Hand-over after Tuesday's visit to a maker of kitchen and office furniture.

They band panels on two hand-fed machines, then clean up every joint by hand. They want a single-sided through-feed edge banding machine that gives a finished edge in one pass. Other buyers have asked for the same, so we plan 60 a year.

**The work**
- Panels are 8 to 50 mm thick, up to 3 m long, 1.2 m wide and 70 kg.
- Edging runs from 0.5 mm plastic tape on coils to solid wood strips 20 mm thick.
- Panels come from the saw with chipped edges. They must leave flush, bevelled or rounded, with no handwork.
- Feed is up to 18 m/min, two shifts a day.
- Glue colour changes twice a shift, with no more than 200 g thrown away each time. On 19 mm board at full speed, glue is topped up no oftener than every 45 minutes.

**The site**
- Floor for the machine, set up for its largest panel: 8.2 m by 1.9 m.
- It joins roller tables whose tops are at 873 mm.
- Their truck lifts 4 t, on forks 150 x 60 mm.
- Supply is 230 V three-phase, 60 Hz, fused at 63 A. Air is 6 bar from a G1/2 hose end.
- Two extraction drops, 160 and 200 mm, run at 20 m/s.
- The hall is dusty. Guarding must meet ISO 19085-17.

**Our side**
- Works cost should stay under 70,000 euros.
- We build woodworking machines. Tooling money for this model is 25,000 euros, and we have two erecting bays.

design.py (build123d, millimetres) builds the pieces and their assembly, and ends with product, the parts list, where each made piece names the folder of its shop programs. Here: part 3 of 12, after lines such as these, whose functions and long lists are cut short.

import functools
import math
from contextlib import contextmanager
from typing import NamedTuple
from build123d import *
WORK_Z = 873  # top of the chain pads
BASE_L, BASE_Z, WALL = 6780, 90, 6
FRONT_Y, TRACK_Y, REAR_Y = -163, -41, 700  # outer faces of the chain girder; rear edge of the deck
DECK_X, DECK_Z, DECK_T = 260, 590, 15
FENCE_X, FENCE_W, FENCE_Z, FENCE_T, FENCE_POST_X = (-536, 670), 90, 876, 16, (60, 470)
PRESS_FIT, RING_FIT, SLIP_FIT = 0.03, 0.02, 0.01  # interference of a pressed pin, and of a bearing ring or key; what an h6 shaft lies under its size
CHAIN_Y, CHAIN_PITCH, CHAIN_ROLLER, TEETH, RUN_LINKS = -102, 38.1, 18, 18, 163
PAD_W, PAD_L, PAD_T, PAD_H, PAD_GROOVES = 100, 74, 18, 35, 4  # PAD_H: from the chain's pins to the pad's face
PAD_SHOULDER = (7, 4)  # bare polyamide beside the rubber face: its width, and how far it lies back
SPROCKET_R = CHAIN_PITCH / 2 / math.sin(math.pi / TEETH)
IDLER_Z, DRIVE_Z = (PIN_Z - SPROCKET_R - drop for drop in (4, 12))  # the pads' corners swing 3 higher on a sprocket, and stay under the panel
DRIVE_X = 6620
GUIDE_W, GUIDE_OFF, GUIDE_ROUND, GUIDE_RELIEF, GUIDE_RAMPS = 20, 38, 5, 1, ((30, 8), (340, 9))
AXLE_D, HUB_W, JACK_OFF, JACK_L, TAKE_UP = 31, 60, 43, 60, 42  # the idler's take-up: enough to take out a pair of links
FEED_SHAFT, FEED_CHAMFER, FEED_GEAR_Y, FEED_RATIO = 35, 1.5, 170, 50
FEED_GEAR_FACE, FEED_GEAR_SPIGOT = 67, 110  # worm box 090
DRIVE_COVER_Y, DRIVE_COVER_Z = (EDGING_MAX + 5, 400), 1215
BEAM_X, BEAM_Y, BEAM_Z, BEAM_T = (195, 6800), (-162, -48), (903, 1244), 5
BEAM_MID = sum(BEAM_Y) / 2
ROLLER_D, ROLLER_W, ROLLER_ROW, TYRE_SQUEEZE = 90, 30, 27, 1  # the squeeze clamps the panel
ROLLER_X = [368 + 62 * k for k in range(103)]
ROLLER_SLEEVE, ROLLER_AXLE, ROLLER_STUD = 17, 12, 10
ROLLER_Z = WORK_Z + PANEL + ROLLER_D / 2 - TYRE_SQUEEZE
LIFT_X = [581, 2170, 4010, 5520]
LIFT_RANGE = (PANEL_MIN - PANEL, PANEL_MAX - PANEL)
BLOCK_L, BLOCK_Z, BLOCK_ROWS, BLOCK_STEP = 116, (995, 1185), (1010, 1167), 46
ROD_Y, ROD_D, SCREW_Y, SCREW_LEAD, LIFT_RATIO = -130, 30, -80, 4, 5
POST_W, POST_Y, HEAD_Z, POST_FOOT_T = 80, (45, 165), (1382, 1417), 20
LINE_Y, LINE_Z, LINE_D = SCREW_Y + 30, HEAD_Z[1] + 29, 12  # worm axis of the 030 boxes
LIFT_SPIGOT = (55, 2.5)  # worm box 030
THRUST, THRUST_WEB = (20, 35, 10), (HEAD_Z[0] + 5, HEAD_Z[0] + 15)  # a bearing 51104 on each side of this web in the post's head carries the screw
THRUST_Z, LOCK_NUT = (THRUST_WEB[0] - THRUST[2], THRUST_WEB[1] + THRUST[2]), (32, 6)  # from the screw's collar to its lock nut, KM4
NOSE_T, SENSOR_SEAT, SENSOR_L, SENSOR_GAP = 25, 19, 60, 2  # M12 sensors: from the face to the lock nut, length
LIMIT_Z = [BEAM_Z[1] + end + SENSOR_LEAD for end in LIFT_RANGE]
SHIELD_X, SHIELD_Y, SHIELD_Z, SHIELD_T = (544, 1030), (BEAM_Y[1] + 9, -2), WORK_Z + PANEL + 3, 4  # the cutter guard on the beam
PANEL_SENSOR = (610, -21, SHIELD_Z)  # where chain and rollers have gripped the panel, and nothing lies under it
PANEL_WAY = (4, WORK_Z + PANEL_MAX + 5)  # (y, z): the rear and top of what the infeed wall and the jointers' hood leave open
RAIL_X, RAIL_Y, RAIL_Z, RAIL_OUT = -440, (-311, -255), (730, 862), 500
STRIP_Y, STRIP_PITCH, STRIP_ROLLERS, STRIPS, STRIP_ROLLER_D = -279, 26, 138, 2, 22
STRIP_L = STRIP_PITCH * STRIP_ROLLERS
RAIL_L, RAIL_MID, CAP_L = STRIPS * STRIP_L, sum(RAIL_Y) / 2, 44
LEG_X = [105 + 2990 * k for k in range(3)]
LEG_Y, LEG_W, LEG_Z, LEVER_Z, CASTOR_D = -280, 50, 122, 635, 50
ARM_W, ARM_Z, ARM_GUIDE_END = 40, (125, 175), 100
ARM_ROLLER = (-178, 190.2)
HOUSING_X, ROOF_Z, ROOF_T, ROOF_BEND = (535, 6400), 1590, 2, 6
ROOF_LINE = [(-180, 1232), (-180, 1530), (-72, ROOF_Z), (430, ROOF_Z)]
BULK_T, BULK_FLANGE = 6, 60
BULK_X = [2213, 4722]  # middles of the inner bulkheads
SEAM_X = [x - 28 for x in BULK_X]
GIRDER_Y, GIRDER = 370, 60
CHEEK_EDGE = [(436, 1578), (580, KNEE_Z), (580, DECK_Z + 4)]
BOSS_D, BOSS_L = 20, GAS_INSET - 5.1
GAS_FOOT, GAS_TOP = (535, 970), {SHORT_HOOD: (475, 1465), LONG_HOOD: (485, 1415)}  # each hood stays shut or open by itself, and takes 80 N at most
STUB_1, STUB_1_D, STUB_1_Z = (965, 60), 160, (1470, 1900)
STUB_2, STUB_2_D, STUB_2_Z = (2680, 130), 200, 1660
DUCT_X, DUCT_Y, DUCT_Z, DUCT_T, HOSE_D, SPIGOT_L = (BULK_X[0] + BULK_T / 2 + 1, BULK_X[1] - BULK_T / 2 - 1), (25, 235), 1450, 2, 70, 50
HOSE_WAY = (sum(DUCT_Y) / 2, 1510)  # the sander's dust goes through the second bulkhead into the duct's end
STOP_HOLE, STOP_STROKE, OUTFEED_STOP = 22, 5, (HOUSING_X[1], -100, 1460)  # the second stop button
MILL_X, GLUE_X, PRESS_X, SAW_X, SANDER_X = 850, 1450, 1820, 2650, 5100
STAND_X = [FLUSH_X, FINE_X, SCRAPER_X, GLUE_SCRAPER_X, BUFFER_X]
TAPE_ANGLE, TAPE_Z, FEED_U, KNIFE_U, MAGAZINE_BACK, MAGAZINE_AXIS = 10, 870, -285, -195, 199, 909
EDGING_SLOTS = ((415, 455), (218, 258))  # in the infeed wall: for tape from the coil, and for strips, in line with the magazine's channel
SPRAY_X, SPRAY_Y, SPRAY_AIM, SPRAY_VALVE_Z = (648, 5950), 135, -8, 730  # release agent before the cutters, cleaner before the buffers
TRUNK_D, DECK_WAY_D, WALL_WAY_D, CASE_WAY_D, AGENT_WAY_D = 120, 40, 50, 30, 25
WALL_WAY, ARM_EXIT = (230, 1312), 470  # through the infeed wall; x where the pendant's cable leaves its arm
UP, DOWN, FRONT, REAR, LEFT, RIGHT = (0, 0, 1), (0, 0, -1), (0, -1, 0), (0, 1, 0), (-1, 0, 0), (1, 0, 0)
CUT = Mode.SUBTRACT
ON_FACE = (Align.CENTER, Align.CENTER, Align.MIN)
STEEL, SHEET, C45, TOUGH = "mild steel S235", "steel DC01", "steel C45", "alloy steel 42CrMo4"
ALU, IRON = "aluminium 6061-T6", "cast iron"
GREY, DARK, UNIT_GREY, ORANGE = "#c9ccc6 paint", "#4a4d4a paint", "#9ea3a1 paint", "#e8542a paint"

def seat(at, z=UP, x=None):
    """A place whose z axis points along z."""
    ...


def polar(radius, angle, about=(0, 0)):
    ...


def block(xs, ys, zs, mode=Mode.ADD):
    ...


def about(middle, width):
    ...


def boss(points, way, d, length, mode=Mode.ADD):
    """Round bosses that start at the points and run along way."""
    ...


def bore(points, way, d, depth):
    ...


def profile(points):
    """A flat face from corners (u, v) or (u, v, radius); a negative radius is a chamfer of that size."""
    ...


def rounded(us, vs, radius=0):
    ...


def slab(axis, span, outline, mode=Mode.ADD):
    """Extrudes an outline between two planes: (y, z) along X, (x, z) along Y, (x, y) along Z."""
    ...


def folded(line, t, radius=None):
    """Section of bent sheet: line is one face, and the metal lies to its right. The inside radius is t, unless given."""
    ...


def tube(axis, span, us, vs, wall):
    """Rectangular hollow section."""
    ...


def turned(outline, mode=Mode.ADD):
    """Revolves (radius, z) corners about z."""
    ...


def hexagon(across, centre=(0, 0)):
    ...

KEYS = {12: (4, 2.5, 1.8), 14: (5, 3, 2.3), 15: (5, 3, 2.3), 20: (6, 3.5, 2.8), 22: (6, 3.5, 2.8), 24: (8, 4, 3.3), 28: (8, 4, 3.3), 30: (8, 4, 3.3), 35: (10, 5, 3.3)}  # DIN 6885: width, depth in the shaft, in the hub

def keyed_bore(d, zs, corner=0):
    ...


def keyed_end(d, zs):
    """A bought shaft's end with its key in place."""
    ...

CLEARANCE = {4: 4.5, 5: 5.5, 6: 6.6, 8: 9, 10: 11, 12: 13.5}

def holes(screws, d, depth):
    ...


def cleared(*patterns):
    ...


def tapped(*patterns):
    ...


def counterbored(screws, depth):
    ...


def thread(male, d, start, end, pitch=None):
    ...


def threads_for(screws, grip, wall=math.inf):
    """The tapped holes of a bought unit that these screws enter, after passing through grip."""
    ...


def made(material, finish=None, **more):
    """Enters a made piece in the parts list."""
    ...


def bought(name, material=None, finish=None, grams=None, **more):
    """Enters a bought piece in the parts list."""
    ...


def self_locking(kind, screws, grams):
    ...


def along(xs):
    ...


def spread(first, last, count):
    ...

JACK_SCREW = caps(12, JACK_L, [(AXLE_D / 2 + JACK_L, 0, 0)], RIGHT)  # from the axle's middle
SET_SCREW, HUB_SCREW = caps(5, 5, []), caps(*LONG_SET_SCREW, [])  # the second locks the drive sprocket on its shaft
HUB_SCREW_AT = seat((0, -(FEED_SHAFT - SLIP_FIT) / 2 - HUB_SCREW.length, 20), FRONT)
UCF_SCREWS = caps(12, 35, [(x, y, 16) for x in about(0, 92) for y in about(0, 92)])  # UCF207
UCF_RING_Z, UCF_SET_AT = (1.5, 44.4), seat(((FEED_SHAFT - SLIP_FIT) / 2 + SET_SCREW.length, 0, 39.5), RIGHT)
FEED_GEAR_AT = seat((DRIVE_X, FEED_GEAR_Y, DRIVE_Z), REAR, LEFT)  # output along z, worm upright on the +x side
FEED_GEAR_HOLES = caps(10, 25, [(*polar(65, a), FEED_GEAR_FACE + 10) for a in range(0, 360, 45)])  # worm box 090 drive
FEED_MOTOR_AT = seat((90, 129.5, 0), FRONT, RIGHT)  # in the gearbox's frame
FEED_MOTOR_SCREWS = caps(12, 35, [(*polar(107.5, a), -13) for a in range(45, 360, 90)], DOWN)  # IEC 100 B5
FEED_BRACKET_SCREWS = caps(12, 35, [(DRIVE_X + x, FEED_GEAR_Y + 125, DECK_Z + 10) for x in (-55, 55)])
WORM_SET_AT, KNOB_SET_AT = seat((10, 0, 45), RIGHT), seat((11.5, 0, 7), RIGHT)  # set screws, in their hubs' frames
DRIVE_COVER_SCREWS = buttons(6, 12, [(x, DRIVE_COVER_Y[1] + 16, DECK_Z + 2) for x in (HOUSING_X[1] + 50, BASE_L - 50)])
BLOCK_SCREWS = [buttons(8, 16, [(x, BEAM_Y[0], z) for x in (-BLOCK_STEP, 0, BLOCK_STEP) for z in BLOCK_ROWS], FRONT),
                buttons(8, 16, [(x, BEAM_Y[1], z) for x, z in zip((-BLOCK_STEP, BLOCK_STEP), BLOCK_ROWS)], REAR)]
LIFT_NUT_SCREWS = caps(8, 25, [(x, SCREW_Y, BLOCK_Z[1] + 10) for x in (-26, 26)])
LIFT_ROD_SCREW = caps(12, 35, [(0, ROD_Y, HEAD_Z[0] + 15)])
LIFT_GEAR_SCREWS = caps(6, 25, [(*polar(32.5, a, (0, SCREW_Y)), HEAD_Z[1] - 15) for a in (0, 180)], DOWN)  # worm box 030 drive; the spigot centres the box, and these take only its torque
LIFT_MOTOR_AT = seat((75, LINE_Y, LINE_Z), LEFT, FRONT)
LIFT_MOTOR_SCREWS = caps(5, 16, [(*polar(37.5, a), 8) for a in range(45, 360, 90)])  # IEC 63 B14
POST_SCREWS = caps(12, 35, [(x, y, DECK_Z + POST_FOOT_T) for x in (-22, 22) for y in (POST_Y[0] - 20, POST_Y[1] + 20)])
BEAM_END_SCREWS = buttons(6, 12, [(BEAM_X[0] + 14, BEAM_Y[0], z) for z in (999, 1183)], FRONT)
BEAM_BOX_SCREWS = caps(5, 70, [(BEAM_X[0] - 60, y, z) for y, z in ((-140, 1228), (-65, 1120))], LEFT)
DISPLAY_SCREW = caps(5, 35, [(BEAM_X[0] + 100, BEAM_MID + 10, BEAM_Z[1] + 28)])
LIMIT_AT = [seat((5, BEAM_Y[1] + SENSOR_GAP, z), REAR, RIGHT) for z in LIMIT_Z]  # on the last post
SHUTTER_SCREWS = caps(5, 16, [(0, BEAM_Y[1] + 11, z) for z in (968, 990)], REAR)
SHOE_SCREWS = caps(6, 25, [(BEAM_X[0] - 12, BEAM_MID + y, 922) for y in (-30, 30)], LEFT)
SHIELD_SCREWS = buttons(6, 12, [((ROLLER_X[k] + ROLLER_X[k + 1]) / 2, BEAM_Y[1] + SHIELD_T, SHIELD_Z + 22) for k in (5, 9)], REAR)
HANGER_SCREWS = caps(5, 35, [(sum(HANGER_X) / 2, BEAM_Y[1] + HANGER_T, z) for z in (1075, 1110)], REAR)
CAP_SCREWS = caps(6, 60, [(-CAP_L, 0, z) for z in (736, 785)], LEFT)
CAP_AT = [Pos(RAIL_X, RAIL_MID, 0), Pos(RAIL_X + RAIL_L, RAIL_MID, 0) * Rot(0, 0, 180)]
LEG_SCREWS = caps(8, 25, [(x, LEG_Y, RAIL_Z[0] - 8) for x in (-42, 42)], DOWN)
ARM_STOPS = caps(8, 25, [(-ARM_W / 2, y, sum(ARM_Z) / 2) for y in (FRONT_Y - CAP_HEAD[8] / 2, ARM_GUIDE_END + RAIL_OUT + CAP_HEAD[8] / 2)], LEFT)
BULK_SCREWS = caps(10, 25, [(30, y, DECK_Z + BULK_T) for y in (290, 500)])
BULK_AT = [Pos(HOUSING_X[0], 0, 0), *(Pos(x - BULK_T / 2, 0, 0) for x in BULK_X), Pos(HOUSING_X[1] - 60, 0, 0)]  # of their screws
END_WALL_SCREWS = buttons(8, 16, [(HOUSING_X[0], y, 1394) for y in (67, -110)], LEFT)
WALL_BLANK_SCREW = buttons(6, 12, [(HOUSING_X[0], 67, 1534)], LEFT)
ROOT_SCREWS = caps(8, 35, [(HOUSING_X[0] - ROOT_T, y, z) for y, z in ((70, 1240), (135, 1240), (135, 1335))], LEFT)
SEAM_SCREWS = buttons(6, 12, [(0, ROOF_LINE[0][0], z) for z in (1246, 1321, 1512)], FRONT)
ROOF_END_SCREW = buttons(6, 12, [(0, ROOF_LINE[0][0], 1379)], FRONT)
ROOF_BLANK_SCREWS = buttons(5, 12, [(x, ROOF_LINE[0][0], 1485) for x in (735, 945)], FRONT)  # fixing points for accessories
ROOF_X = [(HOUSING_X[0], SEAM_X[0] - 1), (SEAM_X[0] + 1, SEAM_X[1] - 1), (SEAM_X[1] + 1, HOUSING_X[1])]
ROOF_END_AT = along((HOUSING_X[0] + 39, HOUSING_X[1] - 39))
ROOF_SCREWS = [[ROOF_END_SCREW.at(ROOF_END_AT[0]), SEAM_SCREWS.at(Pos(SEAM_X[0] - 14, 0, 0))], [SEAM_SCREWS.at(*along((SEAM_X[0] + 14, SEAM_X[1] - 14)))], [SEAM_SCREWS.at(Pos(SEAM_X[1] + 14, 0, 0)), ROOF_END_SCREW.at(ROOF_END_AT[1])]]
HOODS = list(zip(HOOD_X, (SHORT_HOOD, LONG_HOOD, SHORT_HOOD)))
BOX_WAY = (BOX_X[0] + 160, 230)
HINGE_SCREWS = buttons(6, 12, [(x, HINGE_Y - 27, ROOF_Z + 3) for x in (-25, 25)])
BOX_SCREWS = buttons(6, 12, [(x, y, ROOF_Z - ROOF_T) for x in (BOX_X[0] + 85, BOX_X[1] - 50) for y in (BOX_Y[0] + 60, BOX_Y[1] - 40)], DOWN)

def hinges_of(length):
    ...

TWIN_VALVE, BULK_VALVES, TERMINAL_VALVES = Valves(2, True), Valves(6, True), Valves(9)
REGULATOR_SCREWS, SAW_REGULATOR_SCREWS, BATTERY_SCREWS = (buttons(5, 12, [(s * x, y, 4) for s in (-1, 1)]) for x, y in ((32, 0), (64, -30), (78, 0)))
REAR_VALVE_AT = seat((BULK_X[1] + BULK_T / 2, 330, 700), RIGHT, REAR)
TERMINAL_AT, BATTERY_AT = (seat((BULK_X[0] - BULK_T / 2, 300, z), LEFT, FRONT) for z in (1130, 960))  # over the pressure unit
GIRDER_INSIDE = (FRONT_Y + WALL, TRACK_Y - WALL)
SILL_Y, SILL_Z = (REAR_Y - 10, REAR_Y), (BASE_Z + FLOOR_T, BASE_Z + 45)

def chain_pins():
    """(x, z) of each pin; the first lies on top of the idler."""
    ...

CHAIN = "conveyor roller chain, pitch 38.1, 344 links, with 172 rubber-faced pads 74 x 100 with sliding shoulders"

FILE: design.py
@bought(CHAIN, "PA6", "#2a2a2a plastic", 28000)
def make_chain_pads():
    under, vee, pins = PAD_H - PAD_T, GUIDE_ROUND * math.sqrt(2), chain_pins()
    with BuildPart() as pad:
        block(about(0, PAD_L), about(0, PAD_W), (under, PAD_H - PAD_SHOULDER[1]))
        block(about(0, PAD_L), about(0, PAD_W - 2 * PAD_SHOULDER[0]), (under, PAD_H))  # the rubber face
        slab("X", about(0, PAD_L), [(GUIDE_OFF - vee, under), (GUIDE_OFF + vee, under), (GUIDE_OFF, under + vee)], CUT)  # runs on the half-round guide
        with Locations((0, 0, PAD_H)):  # tread
            with GridLocations(PAD_L / (PAD_GROOVES + 1), 1, PAD_GROOVES, 1):
                Box(3, PAD_W, 3, mode=CUT)
        for side in (-1, 1):  # skirts on the outer links
            block(about(0, CHAIN_PITCH + 18), about(side * 21, 6), (-8, under))
    links = [Pos((p[0] + q[0]) / 2, CHAIN_Y, (p[1] + q[1]) / 2) * Rot(0, -math.degrees(math.atan2(q[1] - p[1], q[0] - p[0])), 0) for p, q in zip(pins[::2], pins[1::2])]
    with BuildPart() as pads:
        add([at * pad.part for at in links])
    return pads.part


def sprocket():
    """Axis z; a roller lies on +y."""
    with BuildPart() as wheel:
        turned([(0, -HUB_W / 2), (38, -HUB_W / 2, -1), (38, -9, 3), (SPROCKET_R + 3, -9), (SPROCKET_R + 8, -7), (SPROCKET_R + 8, 7), (SPROCKET_R + 3, 9), (38, 9, 3), (38, HUB_W / 2, -1), (0, HUB_W / 2)])
        r = CHAIN_ROLLER / 2 + 0.2
        gap = profile([(-r - 7, SPROCKET_R + 12), (-r + 3.4, SPROCKET_R - r, r), (r - 3.4, SPROCKET_R - r, r), (r + 7, SPROCKET_R + 12)])
        extrude([Rot(0, 0, k * 360 / TEETH) * Pos(0, 0, -9) * gap for k in range(TEETH)], amount=18, dir=UP, mode=CUT)
    return wheel.part


@made(C45)
def make_drive_sprocket():
    with BuildPart() as wheel:
        add(sprocket())
        keyed_bore(FEED_SHAFT, about(0, HUB_W))
        bore([(0, 0, HUB_SCREW_AT.position.Z)], FRONT, HUB_SCREW.d, 40)  # tapped
    return wheel.part


@made(C45)
def make_idler_sprocket():
    with BuildPart() as wheel:
        add(sprocket())
        r, half = 26 - RING_FIT / 2, HUB_W / 2  # housing seats 6205
        turned([(0, -half), (r + 1, -half), (r, 1 - half), (r, 15 - half), (23, 15 - half), (23, half - 15), (r, half - 15), (r, half - 1), (r + 1, half), (0, half)], CUT)
    return wheel.part


AXLE_HALF, AXLE_TAP = (GIRDER_INSIDE[1] - GIRDER_INSIDE[0]) / 2, 35


@made(C45)
def make_idler_axle():
    r = 12.505  # shaft seats 6205
    with BuildPart() as axle:
        turned([(0, -AXLE_HALF), (AXLE_D / 2, -AXLE_HALF, -1), (AXLE_D / 2, -HUB_W / 2), (r, -HUB_W / 2), (r, AXLE_HALF, -1), (0, AXLE_HALF)])
        bore([(0, 0, -AXLE_HALF)], UP, 12, AXLE_TAP)  # tapped M12
        bore([(0, 0, AXLE_HALF)], DOWN, 12, AXLE_TAP)
    return axle.part


@made(C45)
def make_axle_spacer():
    with BuildPart() as sleeve:  # between the second bearing and the wall
        turned([(12.55, HUB_W / 2), (AXLE_D / 2, HUB_W / 2), (AXLE_D / 2, AXLE_HALF, -1), (12.55, AXLE_HALF, -0.5)])
    return sleeve.part


FEED_KEY_Z = (0, FEED_GEAR_Y - CHAIN_Y)
FEED_COLLAR, FEED_COLLAR_Z = 42, (FRONT_Y - CHAIN_Y - UCF_RING_Z[0], -HUB_W / 2)  # between the front bearing's ring and the sprocket


@made(C45)
def make_feed_shaft():
    with BuildPart() as shaft:  # origin in the sprocket; bearings, sprocket and gearbox slide onto 35 h6
        front, rear, r = FRONT_Y - CHAIN_Y - 47, FEED_KEY_Z[1] + 70, (FEED_SHAFT - SLIP_FIT) / 2
        near, far = FEED_COLLAR_Z
        turned([(0, front), (r, front, -FEED_CHAMFER), (r, near), (FEED_COLLAR / 2, near), (FEED_COLLAR / 2, far), (r, far), (r, rear, -FEED_CHAMFER), (0, rear)])
        seat_width = KEYS[FEED_SHAFT][0] - RING_FIT
        for z in FEED_KEY_Z:
            slab("Y", (FEED_SHAFT / 2 - KEYS[FEED_SHAFT][1], FEED_SHAFT), rounded(about(0, seat_width), about(z, 56), seat_width / 2), CUT)
    return shaft.part


@bought("parallel key 10 x 8 x 56, DIN 6885 A", "steel", "steel", 34)
def make_feed_key():
    floor = FEED_SHAFT / 2 - KEYS[FEED_SHAFT][1]
    with BuildPart() as key:
        slab("Y", (floor, floor + 8), rounded(about(0, 10), about(0, 56), 5))
    return key.part


def ring(inside, outside, zs):
    with BuildPart() as part:
        turned(rounded((inside / 2, outside / 2), zs))
    return part.part


def grub(d, length):
    with BuildPart() as screw:
        boss([(0, 0, 0)], DOWN, d, length)
        slab("Z", (-0.4 * d, 0), [polar(0.29 * d, a) for a in range(0, 360, 60)], CUT)
    return screw.part


@self_locking("set screw", SET_SCREW, 0.5)
def make_set_screw():
    return grub(SET_SCREW.d, SET_SCREW.length)


@bought(f"ISO4026 M{JACK_SCREW.d}x{JACK_L}")
def make_jack_screw():
    return grub(JACK_SCREW.d, JACK_L)


def set_screw_thread(at):
    return [thread(False, 5, at.position, (at * Pos(0, 0, -4.4)).position)]


@bought("BEARING 6205")
def make_idler_bearing_inner():
    return ring(25, 33.6, (0, 15))


@bought("BEARING 6205")
def make_idler_bearing_outer():
    return ring(33.8, 52, (0, 15))


UCF = "four-bolt flange bearing, 35 shaft, 117 square, with grease nipple"


@bought(UCF, IRON, "blue paint", 1200)
def make_flange_bearing_housing():
    with BuildPart() as housing:
        slab("Z", (0, 16), rounded(about(0, 117), about(0, 117), 12.5))
        turned([(0, 16), (45, 16), (40, 34), (0, 34)])
        bore([(0, 0, 0)], UP, 46.3, 34)
        holes(UCF_SCREWS, 14, 16)
    return housing.part


@bought(UCF, "steel", "steel", 250, threads=set_screw_thread(UCF_SET_AT))
def make_flange_bearing_ring():
    with BuildPart() as inner:
        add(ring(FEED_SHAFT, 46.1, UCF_RING_Z))
        bore([UCF_SET_AT.position + (1, 0, 0)], LEFT, SET_SCREW.d, 8)
    return inner.part


FEED_GEAR = "worm gearbox 090, ratio 50, bore 35, motor 100 B5, 410 N m"


@bought(FEED_GEAR, "aluminium", "blue paint", 9200, threads=threads_for(FEED_GEAR_HOLES, 10) + threads_for(FEED_MOTOR_SCREWS.at(FEED_MOTOR_AT), 13, 12))
def make_feed_gearbox():
    with BuildPart() as case:
        slab("Z", (-50, 50), rounded((-103, 135), (-103, 103), 14))
        turned(rounded((0, 78), about(0, 2 * FEED_GEAR_FACE)))
        boss([(0, 0, -70)], UP, FEED_GEAR_SPIGOT, 140)
        boss([(90, 103, 0)], REAR, 70, 16)
        boss([(90, 117.5, 0)], REAR, 250, 12)
        bore([(90, 129.5, 0)], FRONT, 180, 5)
        bore([(90, 129.5, 0)], FRONT, 42.4, 225)
        bore([(0, 0, -70)], UP, 56.4, 140)
        bore([(0, 0, -30)], UP, 138, 60)
        tapped(FEED_GEAR_HOLES, FEED_MOTOR_SCREWS.at(FEED_MOTOR_AT))
    return case.part


@bought(FEED_GEAR, "cast iron and bronze", "steel", 2200)
def make_feed_worm_wheel():
    with BuildPart() as wheel:
        turned([(0, -70), (28, -70), (28, -29.8), (68.7, -29.8), (68.7, 29.8), (28, 29.8), (28, 70), (0, 70)])
        keyed_bore(FEED_SHAFT, (-70, 70))
    return wheel.part


@bought(FEED_GEAR, "steel", "steel", 1560)
def make_feed_worm():
    with BuildPart() as worm:  # in the motor's frame
        boss([(0, 0, 6)], UP, 42, 218.8)
        keyed_bore(28, (6, 62))
    return worm.part


def iec_motor(flange, flange_t, spigot, body_d, length, box_out, shaft_d):
    """Flange face on z = 0, shaft toward +z, terminal box toward +y."""
    r = body_d / 2
    with BuildPart() as case:
        turned([(0, 3), (spigot / 2, 3), (spigot / 2, 0), (flange / 2, 0), (flange / 2, -flange_t), (min(flange / 2, r - 15), -flange_t), (min(flange / 2, r - 15), -40), (r - 10, -40), (r - 10, -0.7 * length), (r, -0.7 * length), (r, -length, 14), (0, -length)])
        with Locations((0, 0, -0.7 * length)):
            with PolarLocations(r - 6, 20):
                Box(12, 3, 0.7 * length - 45, align=ON_FACE)  # cooling fins
        slab("Y", (r - 20, box_out), rounded(about(0, 0.55 * body_d), (-50 - 0.55 * body_d, -50), 8))
        bore([(0, 0, 3)], DOWN, shaft_d + 2.2, 43)
        bore([(0, 0, -40)], DOWN, 2 * shaft_d + 0.2, 60)  # room of the rotor
    return case.part


def iec_shaft(d, length, centre):
    with BuildPart() as shaft:
        turned([(0, -99.9), (d, -99.9), (d, -40.1), (d / 2 + 1, -40.1), (d / 2 + 1, 4), (d / 2, 4), (d / 2, 6), (0, 6)])
        keyed_end(d, (6, length))
        bore([(0, 0, length)], DOWN, centre, 2.6 * centre)
    return shaft.part


FEED_MOTOR = "IEC induction motor 100L B5, 2.2 kW, 1730 rpm at 60 Hz, 230/400 V, with encoder"


@bought(FEED_MOTOR, "aluminium and steel", UNIT_GREY, 19400)
def make_feed_motor():
    with BuildPart() as case:
        add(iec_motor(250, 13, 180, 196, 312, 150, 28))
        holes(FEED_MOTOR_SCREWS, 15, 13)
    return case.part


@bought(FEED_MOTOR, "steel", "steel", 1650)
def make_feed_motor_shaft():
    return iec_shaft(28, 60, 10)


@made(STEEL, GREY)
def make_feed_bracket():
    y = FEED_GEAR_Y + FEED_GEAR_FACE
    with BuildPart() as bracket:
        slab("X", about(DRIVE_X, 170), folded([(y + 85, DECK_Z), (y, DECK_Z), (y, DRIVE_Z + 85)], 10, 16))
        bore([(DRIVE_X, y, DRIVE_Z)], REAR, FEED_GEAR_SPIGOT + 0.2, 10)  # takes the spigot of the worm box 090
        cleared(FEED_GEAR_HOLES.at(FEED_GEAR_AT), FEED_BRACKET_SCREWS)
    return bracket.part


@made(SHEET, GREY)
def make_drive_cover():
    (front, rear), top, xs = DRIVE_COVER_Y, DRIVE_COVER_Z, (HOUSING_X[1] + 1, BASE_L - 2)
    with BuildPart() as cover:
        slab("X", xs, folded([(front + 2, top), (rear, top), (rear, DECK_Z + 2), (rear + 30, DECK_Z + 2)], 2))
        for y in spread(front + 60, rear - 60, 14):  # air for the motor's fan
            slab("Z", (top - 2, top), rounded((xs[0] + 40, xs[1] - 120), about(y, 6), 3), CUT)
        slab("Z", (top - 2, top), [(xs[1] - 3, front + 2), (xs[1], front + 2), (xs[1], front + 5)], CUT)  # clears the end's bend
        cleared(DRIVE_COVER_SCREWS)
    return cover.part


@made(SHEET, GREY)
def make_drive_cover_end():
    (front, rear), top = DRIVE_COVER_Y, DRIVE_COVER_Z
    with BuildPart() as end:
        slab("Z", (DECK_Z, top), folded([(BASE_L, rear), (BASE_L, front), (HOUSING_X[1] + 1, front)], 2))
        slab("Y", (front, front + 2), rounded(about(DRIVE_X, 50), (DECK_Z - 25, DRIVE_Z + 25), 25), CUT)  # drops over the shaft
        for z in spread(DECK_Z + 60, DECK_Z + 240, 10):
            slab("X", (BASE_L - 2, BASE_L), rounded((front + 80, rear - 80), about(z, 6), 3), CUT)
    return end.part


# ================================================================ Pressure beam
BEAM_INSIDE = (BEAM_Y[0] + BEAM_T, BEAM_Y[1] - BEAM_T)


@made(STEEL, GREY)
def make_beam_front():
    top = (BEAM_Z[1] - BEAM_T, BEAM_Z[1])
    with BuildPart() as beam:
        slab("X", BEAM_X, folded([(BEAM_Y[0], BEAM_Z[0]), (BEAM_Y[0], BEAM_Z[1]), (BEAM_INSIDE[1], BEAM_Z[1])], BEAM_T))
        bore([(x, BEAM_Y[0], ROLLER_Z) for x in ROLLER_X], REAR, ROLLER_STUD, BEAM_T)  # tapped M10 x 1
        bore([(x, ROD_Y, top[0]) for x in LIFT_X], UP, ROD_D + 2, BEAM_T)
        for x in LIFT_X:
            slab("Z", top, rounded(about(x, 80), (SCREW_Y - 24, BEAM_Y[1]), 5), CUT)
        cleared(BLOCK_SCREWS[0].at(*along(LIFT_X)), BEAM_END_SCREWS)
        tapped(DISPLAY_SCREW)
    return beam.part


AXLE_HOLE = ROLLER_AXLE + 0.2


@made(STEEL, GREY)
def make_beam_back():
    with BuildPart() as beam:
        block(BEAM_X, (BEAM_INSIDE[1], BEAM_Y[1]), BEAM_Z)
        bore([(x, BEAM_Y[1], ROLLER_Z) for x in ROLLER_X], FRONT, AXLE_HOLE, BEAM_T)
        cleared(BLOCK_SCREWS[1].at(*along(LIFT_X)))
        bore([(x, BEAM_Y[1], BEAM_Z[1] - 50) for x in (1750, 5200)], FRONT, 40, BEAM_T)  # for the lifting hooks
        tapped(HANGER_SCREWS.at(*along(STAND_X)), SHUTTER_SCREWS.at(Pos(GLUE_X, 0, 0)), SHIELD_SCREWS)
    return beam.part


def beam_end(xs):
    slab("X", xs, [(BEAM_INSIDE[0], BEAM_Z[0]), (BEAM_INSIDE[1], BEAM_Z[0]), (BEAM_INSIDE[1], BEAM_Z[1] - BEAM_T), (BEAM_INSIDE[0], BEAM_Z[1] - BEAM_T, BEAM_T)])


@made(ALU, GREY)
def make_beam_nose():
    with BuildPart() as nose:
        beam_end((BEAM_X[0], BEAM_X[0] + NOSE_T))
        tapped(BEAM_END_SCREWS, BEAM_BOX_SCREWS, SHOE_SCREWS)
    return nose.part


@made(STEEL, GREY)
def make_beam_tail():
    with BuildPart() as tail:
        beam_end((BEAM_X[1] - BEAM_T, BEAM_X[1]))
    return tail.part


@made(ALU, "#ecece6 paint")
def make_entry_shoe():
    x = BEAM_X[0]
    with BuildPart() as shoe:
        slab("Y", BEAM_Y, [(x, BEAM_Z[0] - 4), (x, 970), (x - 8, 970, 3), (x - 10, 945, 7), (x - 24, 935, 5), (x - 24, 910, 5)])  # the hollow is rounded
        counterbored(SHOE_SCREWS, 14)
    return shoe.part


@made(STEEL, ORANGE)
def make_cutter_guard():
    (start, end), (front, rear), low, t = SHIELD_X, SHIELD_Y, SHIELD_Z, SHIELD_T
    with BuildPart() as guard:  # roofs the panel's margin past the jointers, and its flap shuts the infeed wall down to the panel
        slab("X", (start + 3 * t, end), folded([(rear, low), (BEAM_Y[1], low), (BEAM_Y[1], low + 32)], t))
        slab("Y", (front, rear), folded([(start + 4 * t, low), (start, low), (start, PANEL_WAY[1] - LIFT_RANGE[0] + 4)], t))
        bore([PANEL_SENSOR], UP, 12, t)  # tapped M12 x 1
        slab("Z", (low, low + t), rounded(about(SPRAY_X[0], 24), about(SPRAY_AIM, 28), 6), CUT)  # open at the rear: the spray wets the panel right up to the glue joint
        cleared(SHIELD_SCREWS)
    return guard.part


def barrel_sensor(nut=SENSOR_SEAT):
    """Its face on z = 0, looking toward -z."""
    with BuildPart() as sensor:  # sensor M12
        turned([(0, 0), (6, 0, -0.5), (6, SENSOR_L - 10), (4, SENSOR_L - 10), (4, SENSOR_L), (0, SENSOR_L)])
        slab("Z", (nut, nut + 4), hexagon(17))
    return sensor.part


SENSOR_THREAD = [thread(True, 12, (0, 0, 0), (0, 0, SENSOR_SEAT), 1)]


@bought("photoelectric sensor M12 x 1 with background suppression, 1 to 25 mm, PNP 24 V, with lock nut", "brass", "chrome", 30, threads=[thread(True, 12, (0, 0, 0), (0, 0, SHIELD_T), 1)])
def make_panel_sensor():
    return barrel_sensor(SHIELD_T)


@bought("inductive sensor M12 x 1, non-flush, 4 mm, PNP 24 V, with lock nut", "brass", "chrome", 30, threads=SENSOR_THREAD)
def make_limit_sensor():
    return barrel_sensor()


@made(STEEL, GREY)
def make_sensor_bracket():
    y = LIMIT_AT[0].position.Y + SENSOR_SEAT - 5
    with BuildPart() as bracket:
        slab("Z", (LIMIT_Z[0] - 18, LIMIT_Z[1] + 18), folded([(24, y), (-30, y), (-30, POST_Y[0])], 5, 6))
        bore([at.position for at in LIMIT_AT], REAR, 12, SENSOR_SEAT)  # tapped M12 x 1
    return bracket.part


@bought("control station 65 x 95 x 128 with raise and lower switch, 24 V", "ABS", "#d6d6d0 plastic", 420)
def make_beam_station():
    x = BEAM_X[0] - 65
    with BuildPart() as box:
        slab("X", (x, BEAM_X[0]), rounded((-150, -55), (1110, 1238), 5))
        boss([(x, -99, 1208)], LEFT, 24, 10)
        block((x - 20, x), about(-99, 7), about(1208, 24))
        counterbored(BEAM_BOX_SCREWS, 5)
    return box.part


@bought("height display 48 x 32 x 28, 24 V, with bus input", "PA6", "#e8542a plastic", 70)
def make_height_display():
    x, y, top = DISPLAY_SCREW.seats[0].position
    with BuildPart() as display:
        slab("Y", about(y, 32), [(x - 36, BEAM_Z[1]), (x + 12, BEAM_Z[1]), (x + 12, top, 2), (x - 24, top, 2), (x - 36, top - 14, 2)])
        cleared(DISPLAY_SCREW)
    return display.part


ROLLER_TIP = BEAM_Y[0] - 2


def beam_roller(off):
    (near, far), r, inner, end = about(BEAM_MID + off, ROLLER_W), ROLLER_SLEEVE / 2, ROLLER_AXLE / 2, BEAM_INSIDE[1] - 0.4
    with BuildPart() as roller:  # z is the machine's y; the sleeve spaces it between the beam's walls
        turned([(inner, BEAM_INSIDE[0]), (r, BEAM_INSIDE[0]), (r, near), (ROLLER_D / 2, near), (ROLLER_D / 2, far), (r, far), (r, end), (inner, end)])
    return roller.part


@bought(f"{len(ROLLER_X)} pressure rollers 90 x 30, soft rubber tyre on two ball bearings, spacer sleeve with bore 12", "rubber, PA6 and steel", "black rubber", 330 * len(ROLLER_X))
def make_beam_rollers():
    rollers = [beam_roller(s * ROLLER_ROW) for s in (-1, 1)]
    with BuildPart() as rows:  # two staggered rows of like rollers, drawn as one piece
        add([seat((x, 0, ROLLER_Z), REAR) * rollers[k % 2] for k, x in enumerate(ROLLER_X)])
    return rows.part


@bought(f"{len(ROLLER_X)} roller axles 12 with hexagon socket and self-locking stud M10 x 1", "steel", "zinc steel", 100 * len(ROLLER_X),
        threads=[thread(True, ROLLER_STUD, (x, BEAM_INSIDE[0], ROLLER_Z), (x, ROLLER_TIP, ROLLER_Z), 1) for x in ROLLER_X])
def make_beam_axles():
    r, stud = (ROLLER_AXLE - 0.04) / 2, ROLLER_STUD / 2
    with BuildPart() as axle:  # passes through the beam's back and is screwed into its front
        turned([(0, ROLLER_TIP), (stud, ROLLER_TIP, -0.8), (stud, BEAM_INSIDE[0]), (r, BEAM_INSIDE[0]), (r, BEAM_Y[1]), (0, BEAM_Y[1])])
        slab("Z", (BEAM_Y[1] - 6, BEAM_Y[1]), hexagon(6), CUT)
    with BuildPart() as row:  # like axles, drawn as one piece
        add([seat((x, 0, ROLLER_Z), REAR) * axle.part for x in ROLLER_X])
    return row.part


@made(IRON, UNIT_GREY)
def make_guide_block():
    high = BLOCK_Z[1] - BLOCK_Z[0]
    with BuildPart() as guide:
        block(about(0, BLOCK_L), BEAM_INSIDE, BLOCK_Z)
        for s in (-1, 1):
            slab("Y", BEAM_INSIDE, rounded(about(s * (BLOCK_L / 2 + 10), 88), (BLOCK_Z[0] + 35, BLOCK_Z[1] - 35), 10), CUT)
        bore([(0, ROD_Y, BLOCK_Z[0])], UP, ROD_D, high)
        bore([(0, ROD_Y, BLOCK_Z[0])], UP, ROD_D + 1, 50)  # relieved
        bore([(0, SCREW_Y, BLOCK_Z[0])], UP, ROD_D + 1, high)
        bore([(0, BEAM_INSIDE[0], z) for z in BLOCK_ROWS], REAR, 8, ROD_Y - BEAM_INSIDE[0])  # the middle screws' holes also oil the rod
        tapped(*BLOCK_SCREWS, LIFT_NUT_SCREWS)
    return guide.part


@made(C45, "chrome")
def make_lift_rod():
    stop, r = BEAM_Z[1] + LIFT_RANGE[1], ROD_D / 2 - 0.03
    with BuildPart() as rod:
        turned([(0, 1030), (r - 1, 1030), (r, 1032), (r, stop), (20, stop), (20, HEAD_Z[0], -1), (0, HEAD_Z[0])])  # the shoulder is the beam's upper stop
        tapped(LIFT_ROD_SCREW.at(Pos(0, -ROD_Y, 0)))
    return rod.part


LEAD_SET = "lead screw Tr20x4 with bronze flange nut, self-locking"
NUT_LOW = BLOCK_Z[1] - 35


@bought(LEAD_SET, C45, "steel", 850, threads=[thread(True, THRUST[0], (0, 0, THRUST_Z[1]), (0, 0, THRUST_Z[1] + LOCK_NUT[1] + 0.5), 1)])
def make_lift_screw():
    stop, collar, hub = NUT_LOW + LIFT_RANGE[0], THRUST_Z[0], (THRUST_Z[1] + LOCK_NUT[1] + 0.5, HEAD_Z[1] + 60.5)
    with BuildPart() as screw:  # its end collar is the beam's lower stop; its keyed end floats in the worm wheel
        turned([(0, stop - 8), (14, stop - 8), (14, stop), (10, stop), (10, collar - 8), (15, collar - 8), (15, collar), (10, collar), (10, hub[0]), (0, hub[0])])
        keyed_end(14, hub)
    return screw.part

@bought(LEAD_SET, "bronze", "brass", 290)
def make_lift_nut():
    with BuildPart() as nut:
        slab("Z", (BLOCK_Z[1], BLOCK_Z[1] + 10), rounded(about(0, 72), about(0, 40), 18))
        boss([(0, 0, NUT_LOW)], UP, 29.96, 35)
        bore([(0, 0, NUT_LOW)], UP, 20.1, 45)
        cleared(LIFT_NUT_SCREWS.at(Pos(0, -SCREW_Y, 0)))
    return nut.part


@bought("self-locking shaft nut KM4, M20 x 1", "steel", "blackened steel", 20, threads=[thread(False, THRUST[0], (0, 0, 0), (0, 0, LOCK_NUT[1]), 1)])
def make_lift_screw_nut():
    d, high = LOCK_NUT
    with BuildPart() as nut:  # the beam hangs on it, and it takes the play out of both thrust bearings
        turned([(THRUST[0] / 2, 0), (d / 2, 0), (d / 2, high, -1), (THRUST[0] / 2, high)])
        with PolarLocations(d / 2, 4):
            Box(4, 4, high, align=ON_FACE, mode=CUT)
    return nut.part


@bought("thrust ball bearing 51104, 20 x 35 x 10, 15 kN dynamic, 26 kN static", "bearing steel", "ground steel", 37)
def make_thrust_bearing():
    inside, outside, high = THRUST
    with BuildPart() as bearing:  # washers and cage are drawn as one
        turned(rounded((inside / 2 + 0.02, outside / 2), (0, high), -0.3))
        turned(rounded((outside / 2 - 1, outside), about(high / 2, 4)), CUT)
    return bearing.part


@made(STEEL, GREY)
def make_post_tube():
    with BuildPart() as post:
        tube("Z", (DECK_Z + POST_FOOT_T, HEAD_Z[0]), about(0, POST_W), POST_Y, 8)
        tapped(ROOT_SCREWS.at(Pos(-LIFT_X[0], 0, 0)))
    return post.part


@made(STEEL, GREY)
def make_post_foot():
    with BuildPart() as foot:
        slab("Z", (DECK_Z, DECK_Z + POST_FOOT_T), rounded(about(0, POST_W), (POST_Y[0] - 38, POST_Y[1] + 38), 5))
        cleared(POST_SCREWS)
    return foot.part


THRUST_BORES = [(24, HEAD_Z[1], DOWN, HEAD_Z[1] - HEAD_Z[0]), (THRUST[1] + 0.1, HEAD_Z[0], UP, THRUST_WEB[0] - HEAD_Z[0]), (THRUST[1] + 0.1, HEAD_Z[1], DOWN, HEAD_Z[1] - THRUST_WEB[1]),
                (44, HEAD_Z[1], DOWN, HEAD_Z[1] - THRUST_Z[1])]  # for the screw, its two bearings, and the lock nut's socket


@made(STEEL, GREY)
def make_post_head():
    with BuildPart() as head:
        block(about(0, POST_W), (ROD_Y - 25, POST_Y[1]), HEAD_Z)
        for d, z, way, depth in THRUST_BORES:
            bore([(0, SCREW_Y, z)], way, d, depth)
        bore([(0, SCREW_Y, HEAD_Z[1])], DOWN, LIFT_SPIGOT[0] + 0.05, LIFT_SPIGOT[1] + 0.5)  # takes the spigot of the worm box 030
        counterbored(LIFT_ROD_SCREW, 20)
        counterbored(LIFT_GEAR_SCREWS, 20)
        tapped(END_WALL_SCREWS.at(Pos(-LIFT_X[0], 0, 0)))
    return head.part


LIFT_GEAR = "worm gearbox 030, ratio 5, bore 14, hollow through worm, 19 N m"


def lift_gearbox():
    with BuildPart() as case:
        slab("Z", (HEAD_Z[1], HEAD_Z[1] + 58), rounded(about(0, 78), (SCREW_Y - 40, SCREW_Y + 57), 8))
        for d, mode in ((LIFT_SPIGOT[0], Mode.ADD), (25.2, CUT)):
            boss([(0, SCREW_Y, HEAD_Z[1] - LIFT_SPIGOT[1])], UP, d, 63, mode)
        bore([(0, SCREW_Y, LINE_Z - 10)], UP, 39, 20)
        bore([(-39, LINE_Y, LINE_Z)], RIGHT, 20.2, 78)
        bore([(-30, LINE_Y, LINE_Z)], RIGHT, 21.4, 60)
        tapped(LIFT_GEAR_SCREWS)
    return case.part


@bought(LIFT_GEAR, "aluminium", "blue paint", 850, threads=threads_for(LIFT_GEAR_SCREWS, 15))
def make_lift_gearbox():
    return lift_gearbox()


@bought(LIFT_GEAR, "aluminium", "blue paint", 1000, threads=threads_for(LIFT_GEAR_SCREWS, 15))
def make_lift_input_gearbox():
    with BuildPart() as case:
        add(lift_gearbox())
        boss([(39, LINE_Y, LINE_Z)], RIGHT, 40, 28)
        boss([LIFT_MOTOR_AT.position], LEFT, 90, 8)
        bore([LIFT_MOTOR_AT.position], LEFT, 60, 3.5)
        bore([LIFT_MOTOR_AT.position], LEFT, 22, 36)
        bore([(WORM_SET_AT.position.Z, LINE_Y, LINE_Z)], UP, 7, 20)  # for the set screw's key
        cleared(LIFT_MOTOR_SCREWS.at(LIFT_MOTOR_AT))
    return case.part


@bought(LIFT_GEAR, "bronze", "steel", 220)
def make_lift_worm_wheel():
    with BuildPart() as wheel:
        turned([(0, -31.5), (12.5, -31.5), (12.5, -9.9), (19, -9.9), (19, 9.9), (12.5, 9.9), (12.5, 31.5), (0, 31.5)])
        keyed_bore(14, (-31.5, 31.5))
    return wheel.part


@bought(LIFT_GEAR, "steel", "steel", 190, threads=set_screw_thread(WORM_SET_AT))
def make_lift_worm():
    with BuildPart() as worm:
        turned([(0, -39), (10, -39), (10, -29.9), (10.5, -29.9), (10.5, 29.9), (10, 29.9), (10, 70), (0, 70)])
        keyed_bore(LINE_D, (-39, 70))
        bore([WORM_SET_AT.position], LEFT, 5, 8)
    return worm.part


@made(C45)
def make_line_shaft():
    with BuildPart() as shaft:
        boss([(0, 0, -35)], UP, LINE_D, LIFT_X[-1] - LIFT_X[0] + 86)
        for x in LIFT_X:  # flats for the worms' set screws
            block((5, LINE_D / 2), about(0, LINE_D), about(x - LIFT_X[0] + WORM_SET_AT.position.Z, 8), CUT)
    return shaft.part


LIFT_MOTOR = "helical gear motor 0.18 kW, 275 rpm, 6 N m, flange 90 as 63 B14, shaft 12, 230/400 V, with encoder"


@bought(LIFT_MOTOR, "aluminium and steel", UNIT_GREY, 5600, threads=threads_for(LIFT_MOTOR_SCREWS, 8))
def make_lift_motor():
    with BuildPart() as case:
        add(iec_motor(90, 10, 60, 122, 250, 104, LINE_D))
        tapped(LIFT_MOTOR_SCREWS)
    return case.part


@bought(LIFT_MOTOR, "steel", "steel", 240)
def make_lift_motor_shaft():
    return iec_shaft(LINE_D, 23, 4)


# ================================================================ Support rail
@made("aluminium 6063-T6", "aluminium")
def make_support_rail():
    (front, rear), (low, top), xs = RAIL_Y, RAIL_Z, (RAIL_X, RAIL_X + RAIL_L)
    with BuildPart() as rail:
        slab("X", xs, [(rear, low, 2), (rear, top, 2), (front + 8, top, 2), (front + 8, 792), (front, 782, 2), (front, low, 2)])
        slab("X", xs, rounded((front + 4, rear - 4), (low + 12, 778), 3), CUT)
        slab("X", xs, rounded((front + 12, rear - 4), (792, 840), 3), CUT)
        slab("X", xs, rounded(about(STRIP_Y, 30.4), (846, 859.2)), CUT)  # the roller strips slide in under its lips
        slab("X", xs, rounded(about(STRIP_Y, 25), (859, top)), CUT)
        tapped(CAP_SCREWS.at(*CAP_AT), LEG_SCREWS.at(*along(LEG_X)))
    return rail.part


STRIP = "roller strip 30 x 27, rollers 22 at 26 pitch, 3588 long"
STRIP_AXLES = [(STRIP_PITCH * (k + 0.5), -10, WORK_Z - STRIP_ROLLER_D / 2) for k in range(STRIP_ROLLERS)]


@bought(STRIP, "steel", "zinc steel", 2250)
def make_roller_strip_channel():
    with BuildPart() as channel:
        slab("X", (0, STRIP_L), [(-15, 846), (15, 846), (15, 859), (12, 859), (12, 865), (10, 865), (10, 848), (-10, 848), (-10, 865), (-12, 865), (-12, 859), (-15, 859)])
        bore([(x, -12, z) for x, _, z in STRIP_AXLES], REAR, 3, 24)
    return channel.part


@bought(STRIP, "PP", "#e8623a plastic", 990)
def make_roller_strip_rollers():
    with BuildPart() as rollers:
        boss(STRIP_AXLES, REAR, STRIP_ROLLER_D, 20)
        boss([(x, -12, z) for x, _, z in STRIP_AXLES], REAR, 3, 24)
    return rollers.part


END_ROLLER = (-34, WORK_Z - 32)


@made(ALU, "#77797a paint")
def make_rail_cap():
    ys = about(0, RAIL_Y[1] - RAIL_Y[0])
    with BuildPart() as cap:
        slab("Y", ys, [(0, RAIL_Z[0]), (0, RAIL_Z[1]), (-CAP_L, RAIL_Z[1], 5), (-CAP_L, RAIL_Z[0], 5)])
        slab("X", (-CAP_L, -2), rounded(about(0, 31), (END_ROLLER[1] - 36, RAIL_Z[1] + 10), 5.5), CUT)  # round corners
        bore([(END_ROLLER[0], ys[0], END_ROLLER[1])], REAR, 8 - PRESS_FIT, ys[1] - ys[0])
        cleared(CAP_SCREWS)
    return cap.part


def plain_roller(d, width, pin):
    with BuildPart() as roller:
        turned([(pin / 2 + 0.1, -width / 2), (d / 2, -width / 2, d / 12), (d / 2, width / 2, d / 12), (pin / 2 + 0.1, width / 2)])
    return roller.part


@made("acetal (POM)", "#ecece0 plastic")
def make_end_roller():
    return plain_roller(60, 30, 8)


def dowel(d, length):
    with BuildPart() as pin:
        turned([(0, 0), (d / 2, 0, -d / 16), (d / 2, length, -d / 16), (0, length)])
    return pin.part


WHEEL_PIN_L = 45


@bought(f"ISO2338 8x{WHEEL_PIN_L}")
def make_wheel_pin():
    return dowel(8, WHEEL_PIN_L)


@made(STEEL, "#9aa0a0 paint")
def make_leg():
    front = LEG_Y - LEG_W / 2
    with BuildPart() as leg:
        tube("Z", (LEG_Z, RAIL_Z[0] - 8), about(0, LEG_W), about(LEG_Y, LEG_W), 4)
        for zs in ((416, 603), (148, 272)):
            slab("Y", (front, front + 4), rounded(about(0, 9), zs, 4.5), CUT)
        bore([(0, front, LEVER_Z)], REAR, 8, 4)
    return leg.part


@made(STEEL, "#9aa0a0 paint")
def make_leg_plate():
    with BuildPart() as plate:
        slab("Z", (RAIL_Z[0] - 8, RAIL_Z[0]), rounded(about(0, 110), about(LEG_Y, LEG_W), 4))
        cleared(LEG_SCREWS)
    return plate.part


@made(STEEL, "zinc steel")
def make_leg_slider():
    with BuildPart() as slider:
        tube("Z", (12, LEVER_Z + 40), about(0, 40), about(LEG_Y + 1, 40), 3)
        slab("Y", about(LEG_Y, 60), rounded(about(0, 34), (0, CASTOR_D + 6), 6), CUT)
        bore([(-20, LEG_Y, CASTOR_D / 2)], RIGHT, 8 - PRESS_FIT, 40)
    return slider.part


@bought("wheel 50 x 32, bore 8, polyamide", "PA6", "#8a8a84 plastic", 60)
def make_leg_wheel():
    return plain_roller(CASTOR_D, 32, 8)


@bought("adjustable clamping lever M8 x 16, lever 95 mm, zinc", "zinc and steel", "black paint", 110, threads=[thread(True, 8, (0, 0, 0), (0, 0, 16))])
def make_clamping_lever():
    with BuildPart() as lever:  # origin at the stud's tip
        turned([(0, 0), (4, 0), (4, 16), (8, 16), (10, 24), (10, 44, 3), (0, 44)])
        slab("Y", about(0, 11), [(0, 28), (92, 52, 3), (90, 61, 3), (0, 42)])
    return lever.part


@made(STEEL, "zinc steel")
def make_rail_arm():
    with BuildPart() as arm:
        tube("Y", (LEG_Y + LEG_W / 2, ARM_GUIDE_END + RAIL_OUT + 25), about(0, ARM_W), ARM_Z, 4)
        tapped(ARM_STOPS)  # the stops take shear only
    return arm.part


def arm_guide(end):
    with BuildPart() as guide:
        tube("Y", (FRONT_Y, end), about(0, ARM_W + 10), (ARM_Z[0] - 5, ARM_Z[1] + 5), 4.5)
    return guide.part


@made(STEEL, GREY)
def make_arm_guide():
    return arm_guide(ARM_GUIDE_END)


@made(STEEL, GREY)
def make_long_arm_guide():
    return arm_guide(SILL_Y[0] - 40)  # keeps the middle arm from the cabinet's cables


@made(STEEL, "#dcdcd4 paint")
def make_arm_frame():
    ys = (FRONT_Y - 30, FRONT_Y)
    with BuildPart() as frame:
        slab("Y", ys, rounded(about(0, 100), (105, 280), 6))
        slab("Y", ys, rounded(about(0, 66), (117, 264), 7), CUT)
        bore([(-50, *ARM_ROLLER)], RIGHT, 10 - PRESS_FIT, 100)
    return frame.part


@made("acetal (POM)", "#ecece0 plastic")
def make_arm_roller():
    return plain_roller(29.6, 65, 10)


@bought("ISO2338 10x100")
def make_arm_roller_pin():
    return dowel(10, 100)


# ================================================================ Housing
def bulkhead(x, front_way, foot_way, track_edge=((-39, 1000), (40, 955), (40, DECK_Z))):
    """A cross wall from x to x + BULK_T, with a flange for the roof's front and one for the deck."""
    front, top, t = ROOF_LINE[0][0] + ROOF_T, ROOF_Z - ROOF_T, BULK_T
    rear = [(y - 3, z) for y, z in CHEEK_EDGE]
    outline = [(front + 2 * t, 1236), (front + 13, 1236), (front + 13, 1356), (13, 1356), (-39, 1247), *track_edge, (225, DECK_Z), (225, DECK_Z + 2 * t), (rear[2][0], DECK_Z + 2 * t), rear[1],
               (GIRDER_Y + GIRDER + 13, top - GIRDER), (GIRDER_Y + GIRDER, top), (ROOF_LINE[2][0] + 2, top), (front + 2 * t, ROOF_LINE[1][1] + 2)]
    slab("X", (x, x + t), outline)
    for way, axis, span, start, corner, reach in ((front_way, "Z", (1236, 1524), front + 2 * t + 1, front, BULK_FLANGE), (foot_way, "Y", (230, rear[2][0]), DECK_Z + 2 * t + 1, DECK_Z, BULK_FLANGE)):
        back = x if way > 0 else x + t
        line = [(back + way * reach, corner), (back, corner), (back, start)]
        slab(axis, span, folded(line if way > 0 else line[::-1], t))


@made(STEEL, GREY)
def make_infeed_wall():
    x, (rear, top), front, low, over_fence = HOUSING_X[0], PANEL_WAY, TRACK_Y + 2, WORK_Z - 5, FENCE_Z + FENCE_T + 3
    with BuildPart() as wall:  # behind the beam it lets only panel and fence through
        bulkhead(x, 1, 1, [(front, top), (rear, top), (rear, over_fence), (35, over_fence), (35, low), (front, low), (front, DECK_Z)])
        for ys in EDGING_SLOTS:
            slab("X", (x, x + BULK_T), rounded(ys, (TAPE_Z - 12, TAPE_Z + 80), 8), CUT)
        bore([(x, *WALL_WAY)], RIGHT, WALL_WAY_D, BULK_T)
        bore([(x, *GAS_FOOT)], RIGHT, BOSS_D, BULK_T)
        cleared(BULK_SCREWS.at(BULK_AT[0]), END_WALL_SCREWS, ROOT_SCREWS)
        tapped(WALL_BLANK_SCREW, ROOF_END_SCREW.at(ROOF_END_AT[0]))
    return wall.part


def inner_bulkhead():
    x = -BULK_T / 2
    bulkhead(x, -1, 1)
    slab("X", about(0, BULK_T), rounded((GIRDER_Y, GIRDER_Y + GIRDER + 20), (ROOF_Z - ROOF_T - GIRDER, ROOF_Z)), CUT)
    slab("X", about(0, BULK_T), rounded(about(LINE_Y, 30), (1340, LINE_Z + 15), 10), CUT)
    cleared(BULK_SCREWS.at(Pos(x, 0, 0)))
    tapped(SEAM_SCREWS.at(*along(SEAM_X[0] - BULK_X[0] + s for s in (-14, 14))))


@made(STEEL, GREY)
def make_bulkhead():
    here = Pos(-BULK_X[0], 0, 0)
    with BuildPart() as wall:  # keeps the chips from the glue
        inner_bulkhead()
        tapped(TERMINAL_VALVES.screws.at(here * TERMINAL_AT), BATTERY_SCREWS.at(here * BATTERY_AT))
    return wall.part


@made(STEEL, GREY)
def make_sander_bulkhead():
    with BuildPart() as wall:
        inner_bulkhead()
        bore([(-BULK_T / 2, *HOSE_WAY)], RIGHT, HOSE_D - 3, BULK_T)
        tapped(BULK_VALVES.screws.at(Pos(-BULK_X[1], 0, 0) * REAR_VALVE_AT))
    return wall.part


@made(STEEL, GREY)
def make_outfeed_wall():
    x = HOUSING_X[1] - BULK_T
    with BuildPart() as wall:
        bulkhead(x, -1, -1)
        bore([(x, *GAS_FOOT)], RIGHT, BOSS_D, BULK_T)
        bore([OUTFEED_STOP], LEFT, STOP_HOLE, BULK_T)  # tapped M22 x 1.5
        cleared(BULK_SCREWS.at(BULK_AT[-1]))
        tapped(ROOF_END_SCREW.at(ROOF_END_AT[1]))
    return wall.part


ROOF_HINGE_SCREWS = HINGE_SCREWS.at(*[Pos(x, 0, 0) * at for x, length in HOODS for at in hinges_of(length)])


@made(STEEL, GREY)
def make_roof_girder():
    top = ROOF_Z - ROOF_T
    with BuildPart() as girder:
        tube("X", (HOUSING_X[0] + BULK_T, HOUSING_X[1] - BULK_T), (GIRDER_Y, GIRDER_Y + GIRDER), (top - GIRDER, top), 6)
        tapped(ROOF_HINGE_SCREWS)
    return girder.part


def roof(k):
    slab("X", ROOF_X[k], folded(ROOF_LINE, ROOF_T, ROOF_BEND))
    cleared(*ROOF_SCREWS[k])
    holes(ROOF_HINGE_SCREWS, CLEARANCE[8], ROOF_HINGE_SCREWS.length)  # wide, under the hinges' leaves


SELECTOR_AT = seat((608, ROOF_LINE[0][0], 1348), FRONT, RIGHT)


@made(SHEET, GREY)
def make_infeed_roof():
    with BuildPart() as sheet:
        roof(0)
        bore([(*STUB_1, ROOF_Z)], DOWN, STUB_1_D, ROOF_T)
        bore([SELECTOR_AT.position], REAR, 16, ROOF_T)
        tapped(ROOF_BLANK_SCREWS)
    return sheet.part


@made(SHEET, GREY)
def make_middle_roof():
    with BuildPart() as sheet:
        roof(1)
        bore([(*STUB_2, ROOF_Z)], DOWN, STUB_2_D - 3, ROOF_T)
    return sheet.part


@made(SHEET, GREY)
def make_outfeed_roof():
    with BuildPart() as sheet:
        roof(2)
        cleared(BOX_SCREWS)
        bore([(*BOX_WAY, ROOF_Z)], DOWN, WALL_WAY_D + 15, ROOF_T)
    return sheet.part


@bought("key switch 16 mm, 24 V", "zinc", "black plastic", 40, threads=[thread(True, 16, (0, 0, 0), (0, 0, -12), 1)])
def make_key_switch():
    with BuildPart() as switch:
        turned([(0, -14), (8, -14), (8, 0), (12, 0), (11, 8), (0, 8)])
        block(about(0, 3), about(0, 22), (8, 28))
    return switch.part


@made("galvanised steel DX51D", "zinc steel")
def make_milling_stub():
    return ring(STUB_1_D - 2, STUB_1_D, STUB_1_Z)


STUB_PORTS = [(x, 0) for x in (-39, 39)]


@made("galvanised steel DX51D", "zinc steel")
def make_stub_plate():
    with BuildPart() as plate:
        boss([(0, 0, STUB_1_Z[0])], DOWN, STUB_1_D, 1.5)
        bore([(*p, STUB_1_Z[0]) for p in STUB_PORTS], DOWN, HOSE_D - 3, 1.5)
    return plate.part


@made(STEEL, UNIT_GREY)
def make_spigot():
    return ring(HOSE_D - 3, HOSE_D, (0, SPIGOT_L))


@made(SHEET, GREY)
def make_trimming_stub():
    return ring(STUB_2_D - 3, STUB_2_D, (ROOF_Z, STUB_2_Z + 30))


@bought("hose cuff 200, black", "rubber", "#2c2c2c rubber", 580)
def make_hose_cuff():
    r = STUB_2_D / 2
    with BuildPart() as cuff:
        turned([(r - 2, STUB_2_Z - 10), *((r + 4 + 4 * (k % 2), STUB_2_Z - 10 + 10 * k) for k in range(11)), (r - 2, STUB_2_Z + 90)])
    return cuff.part
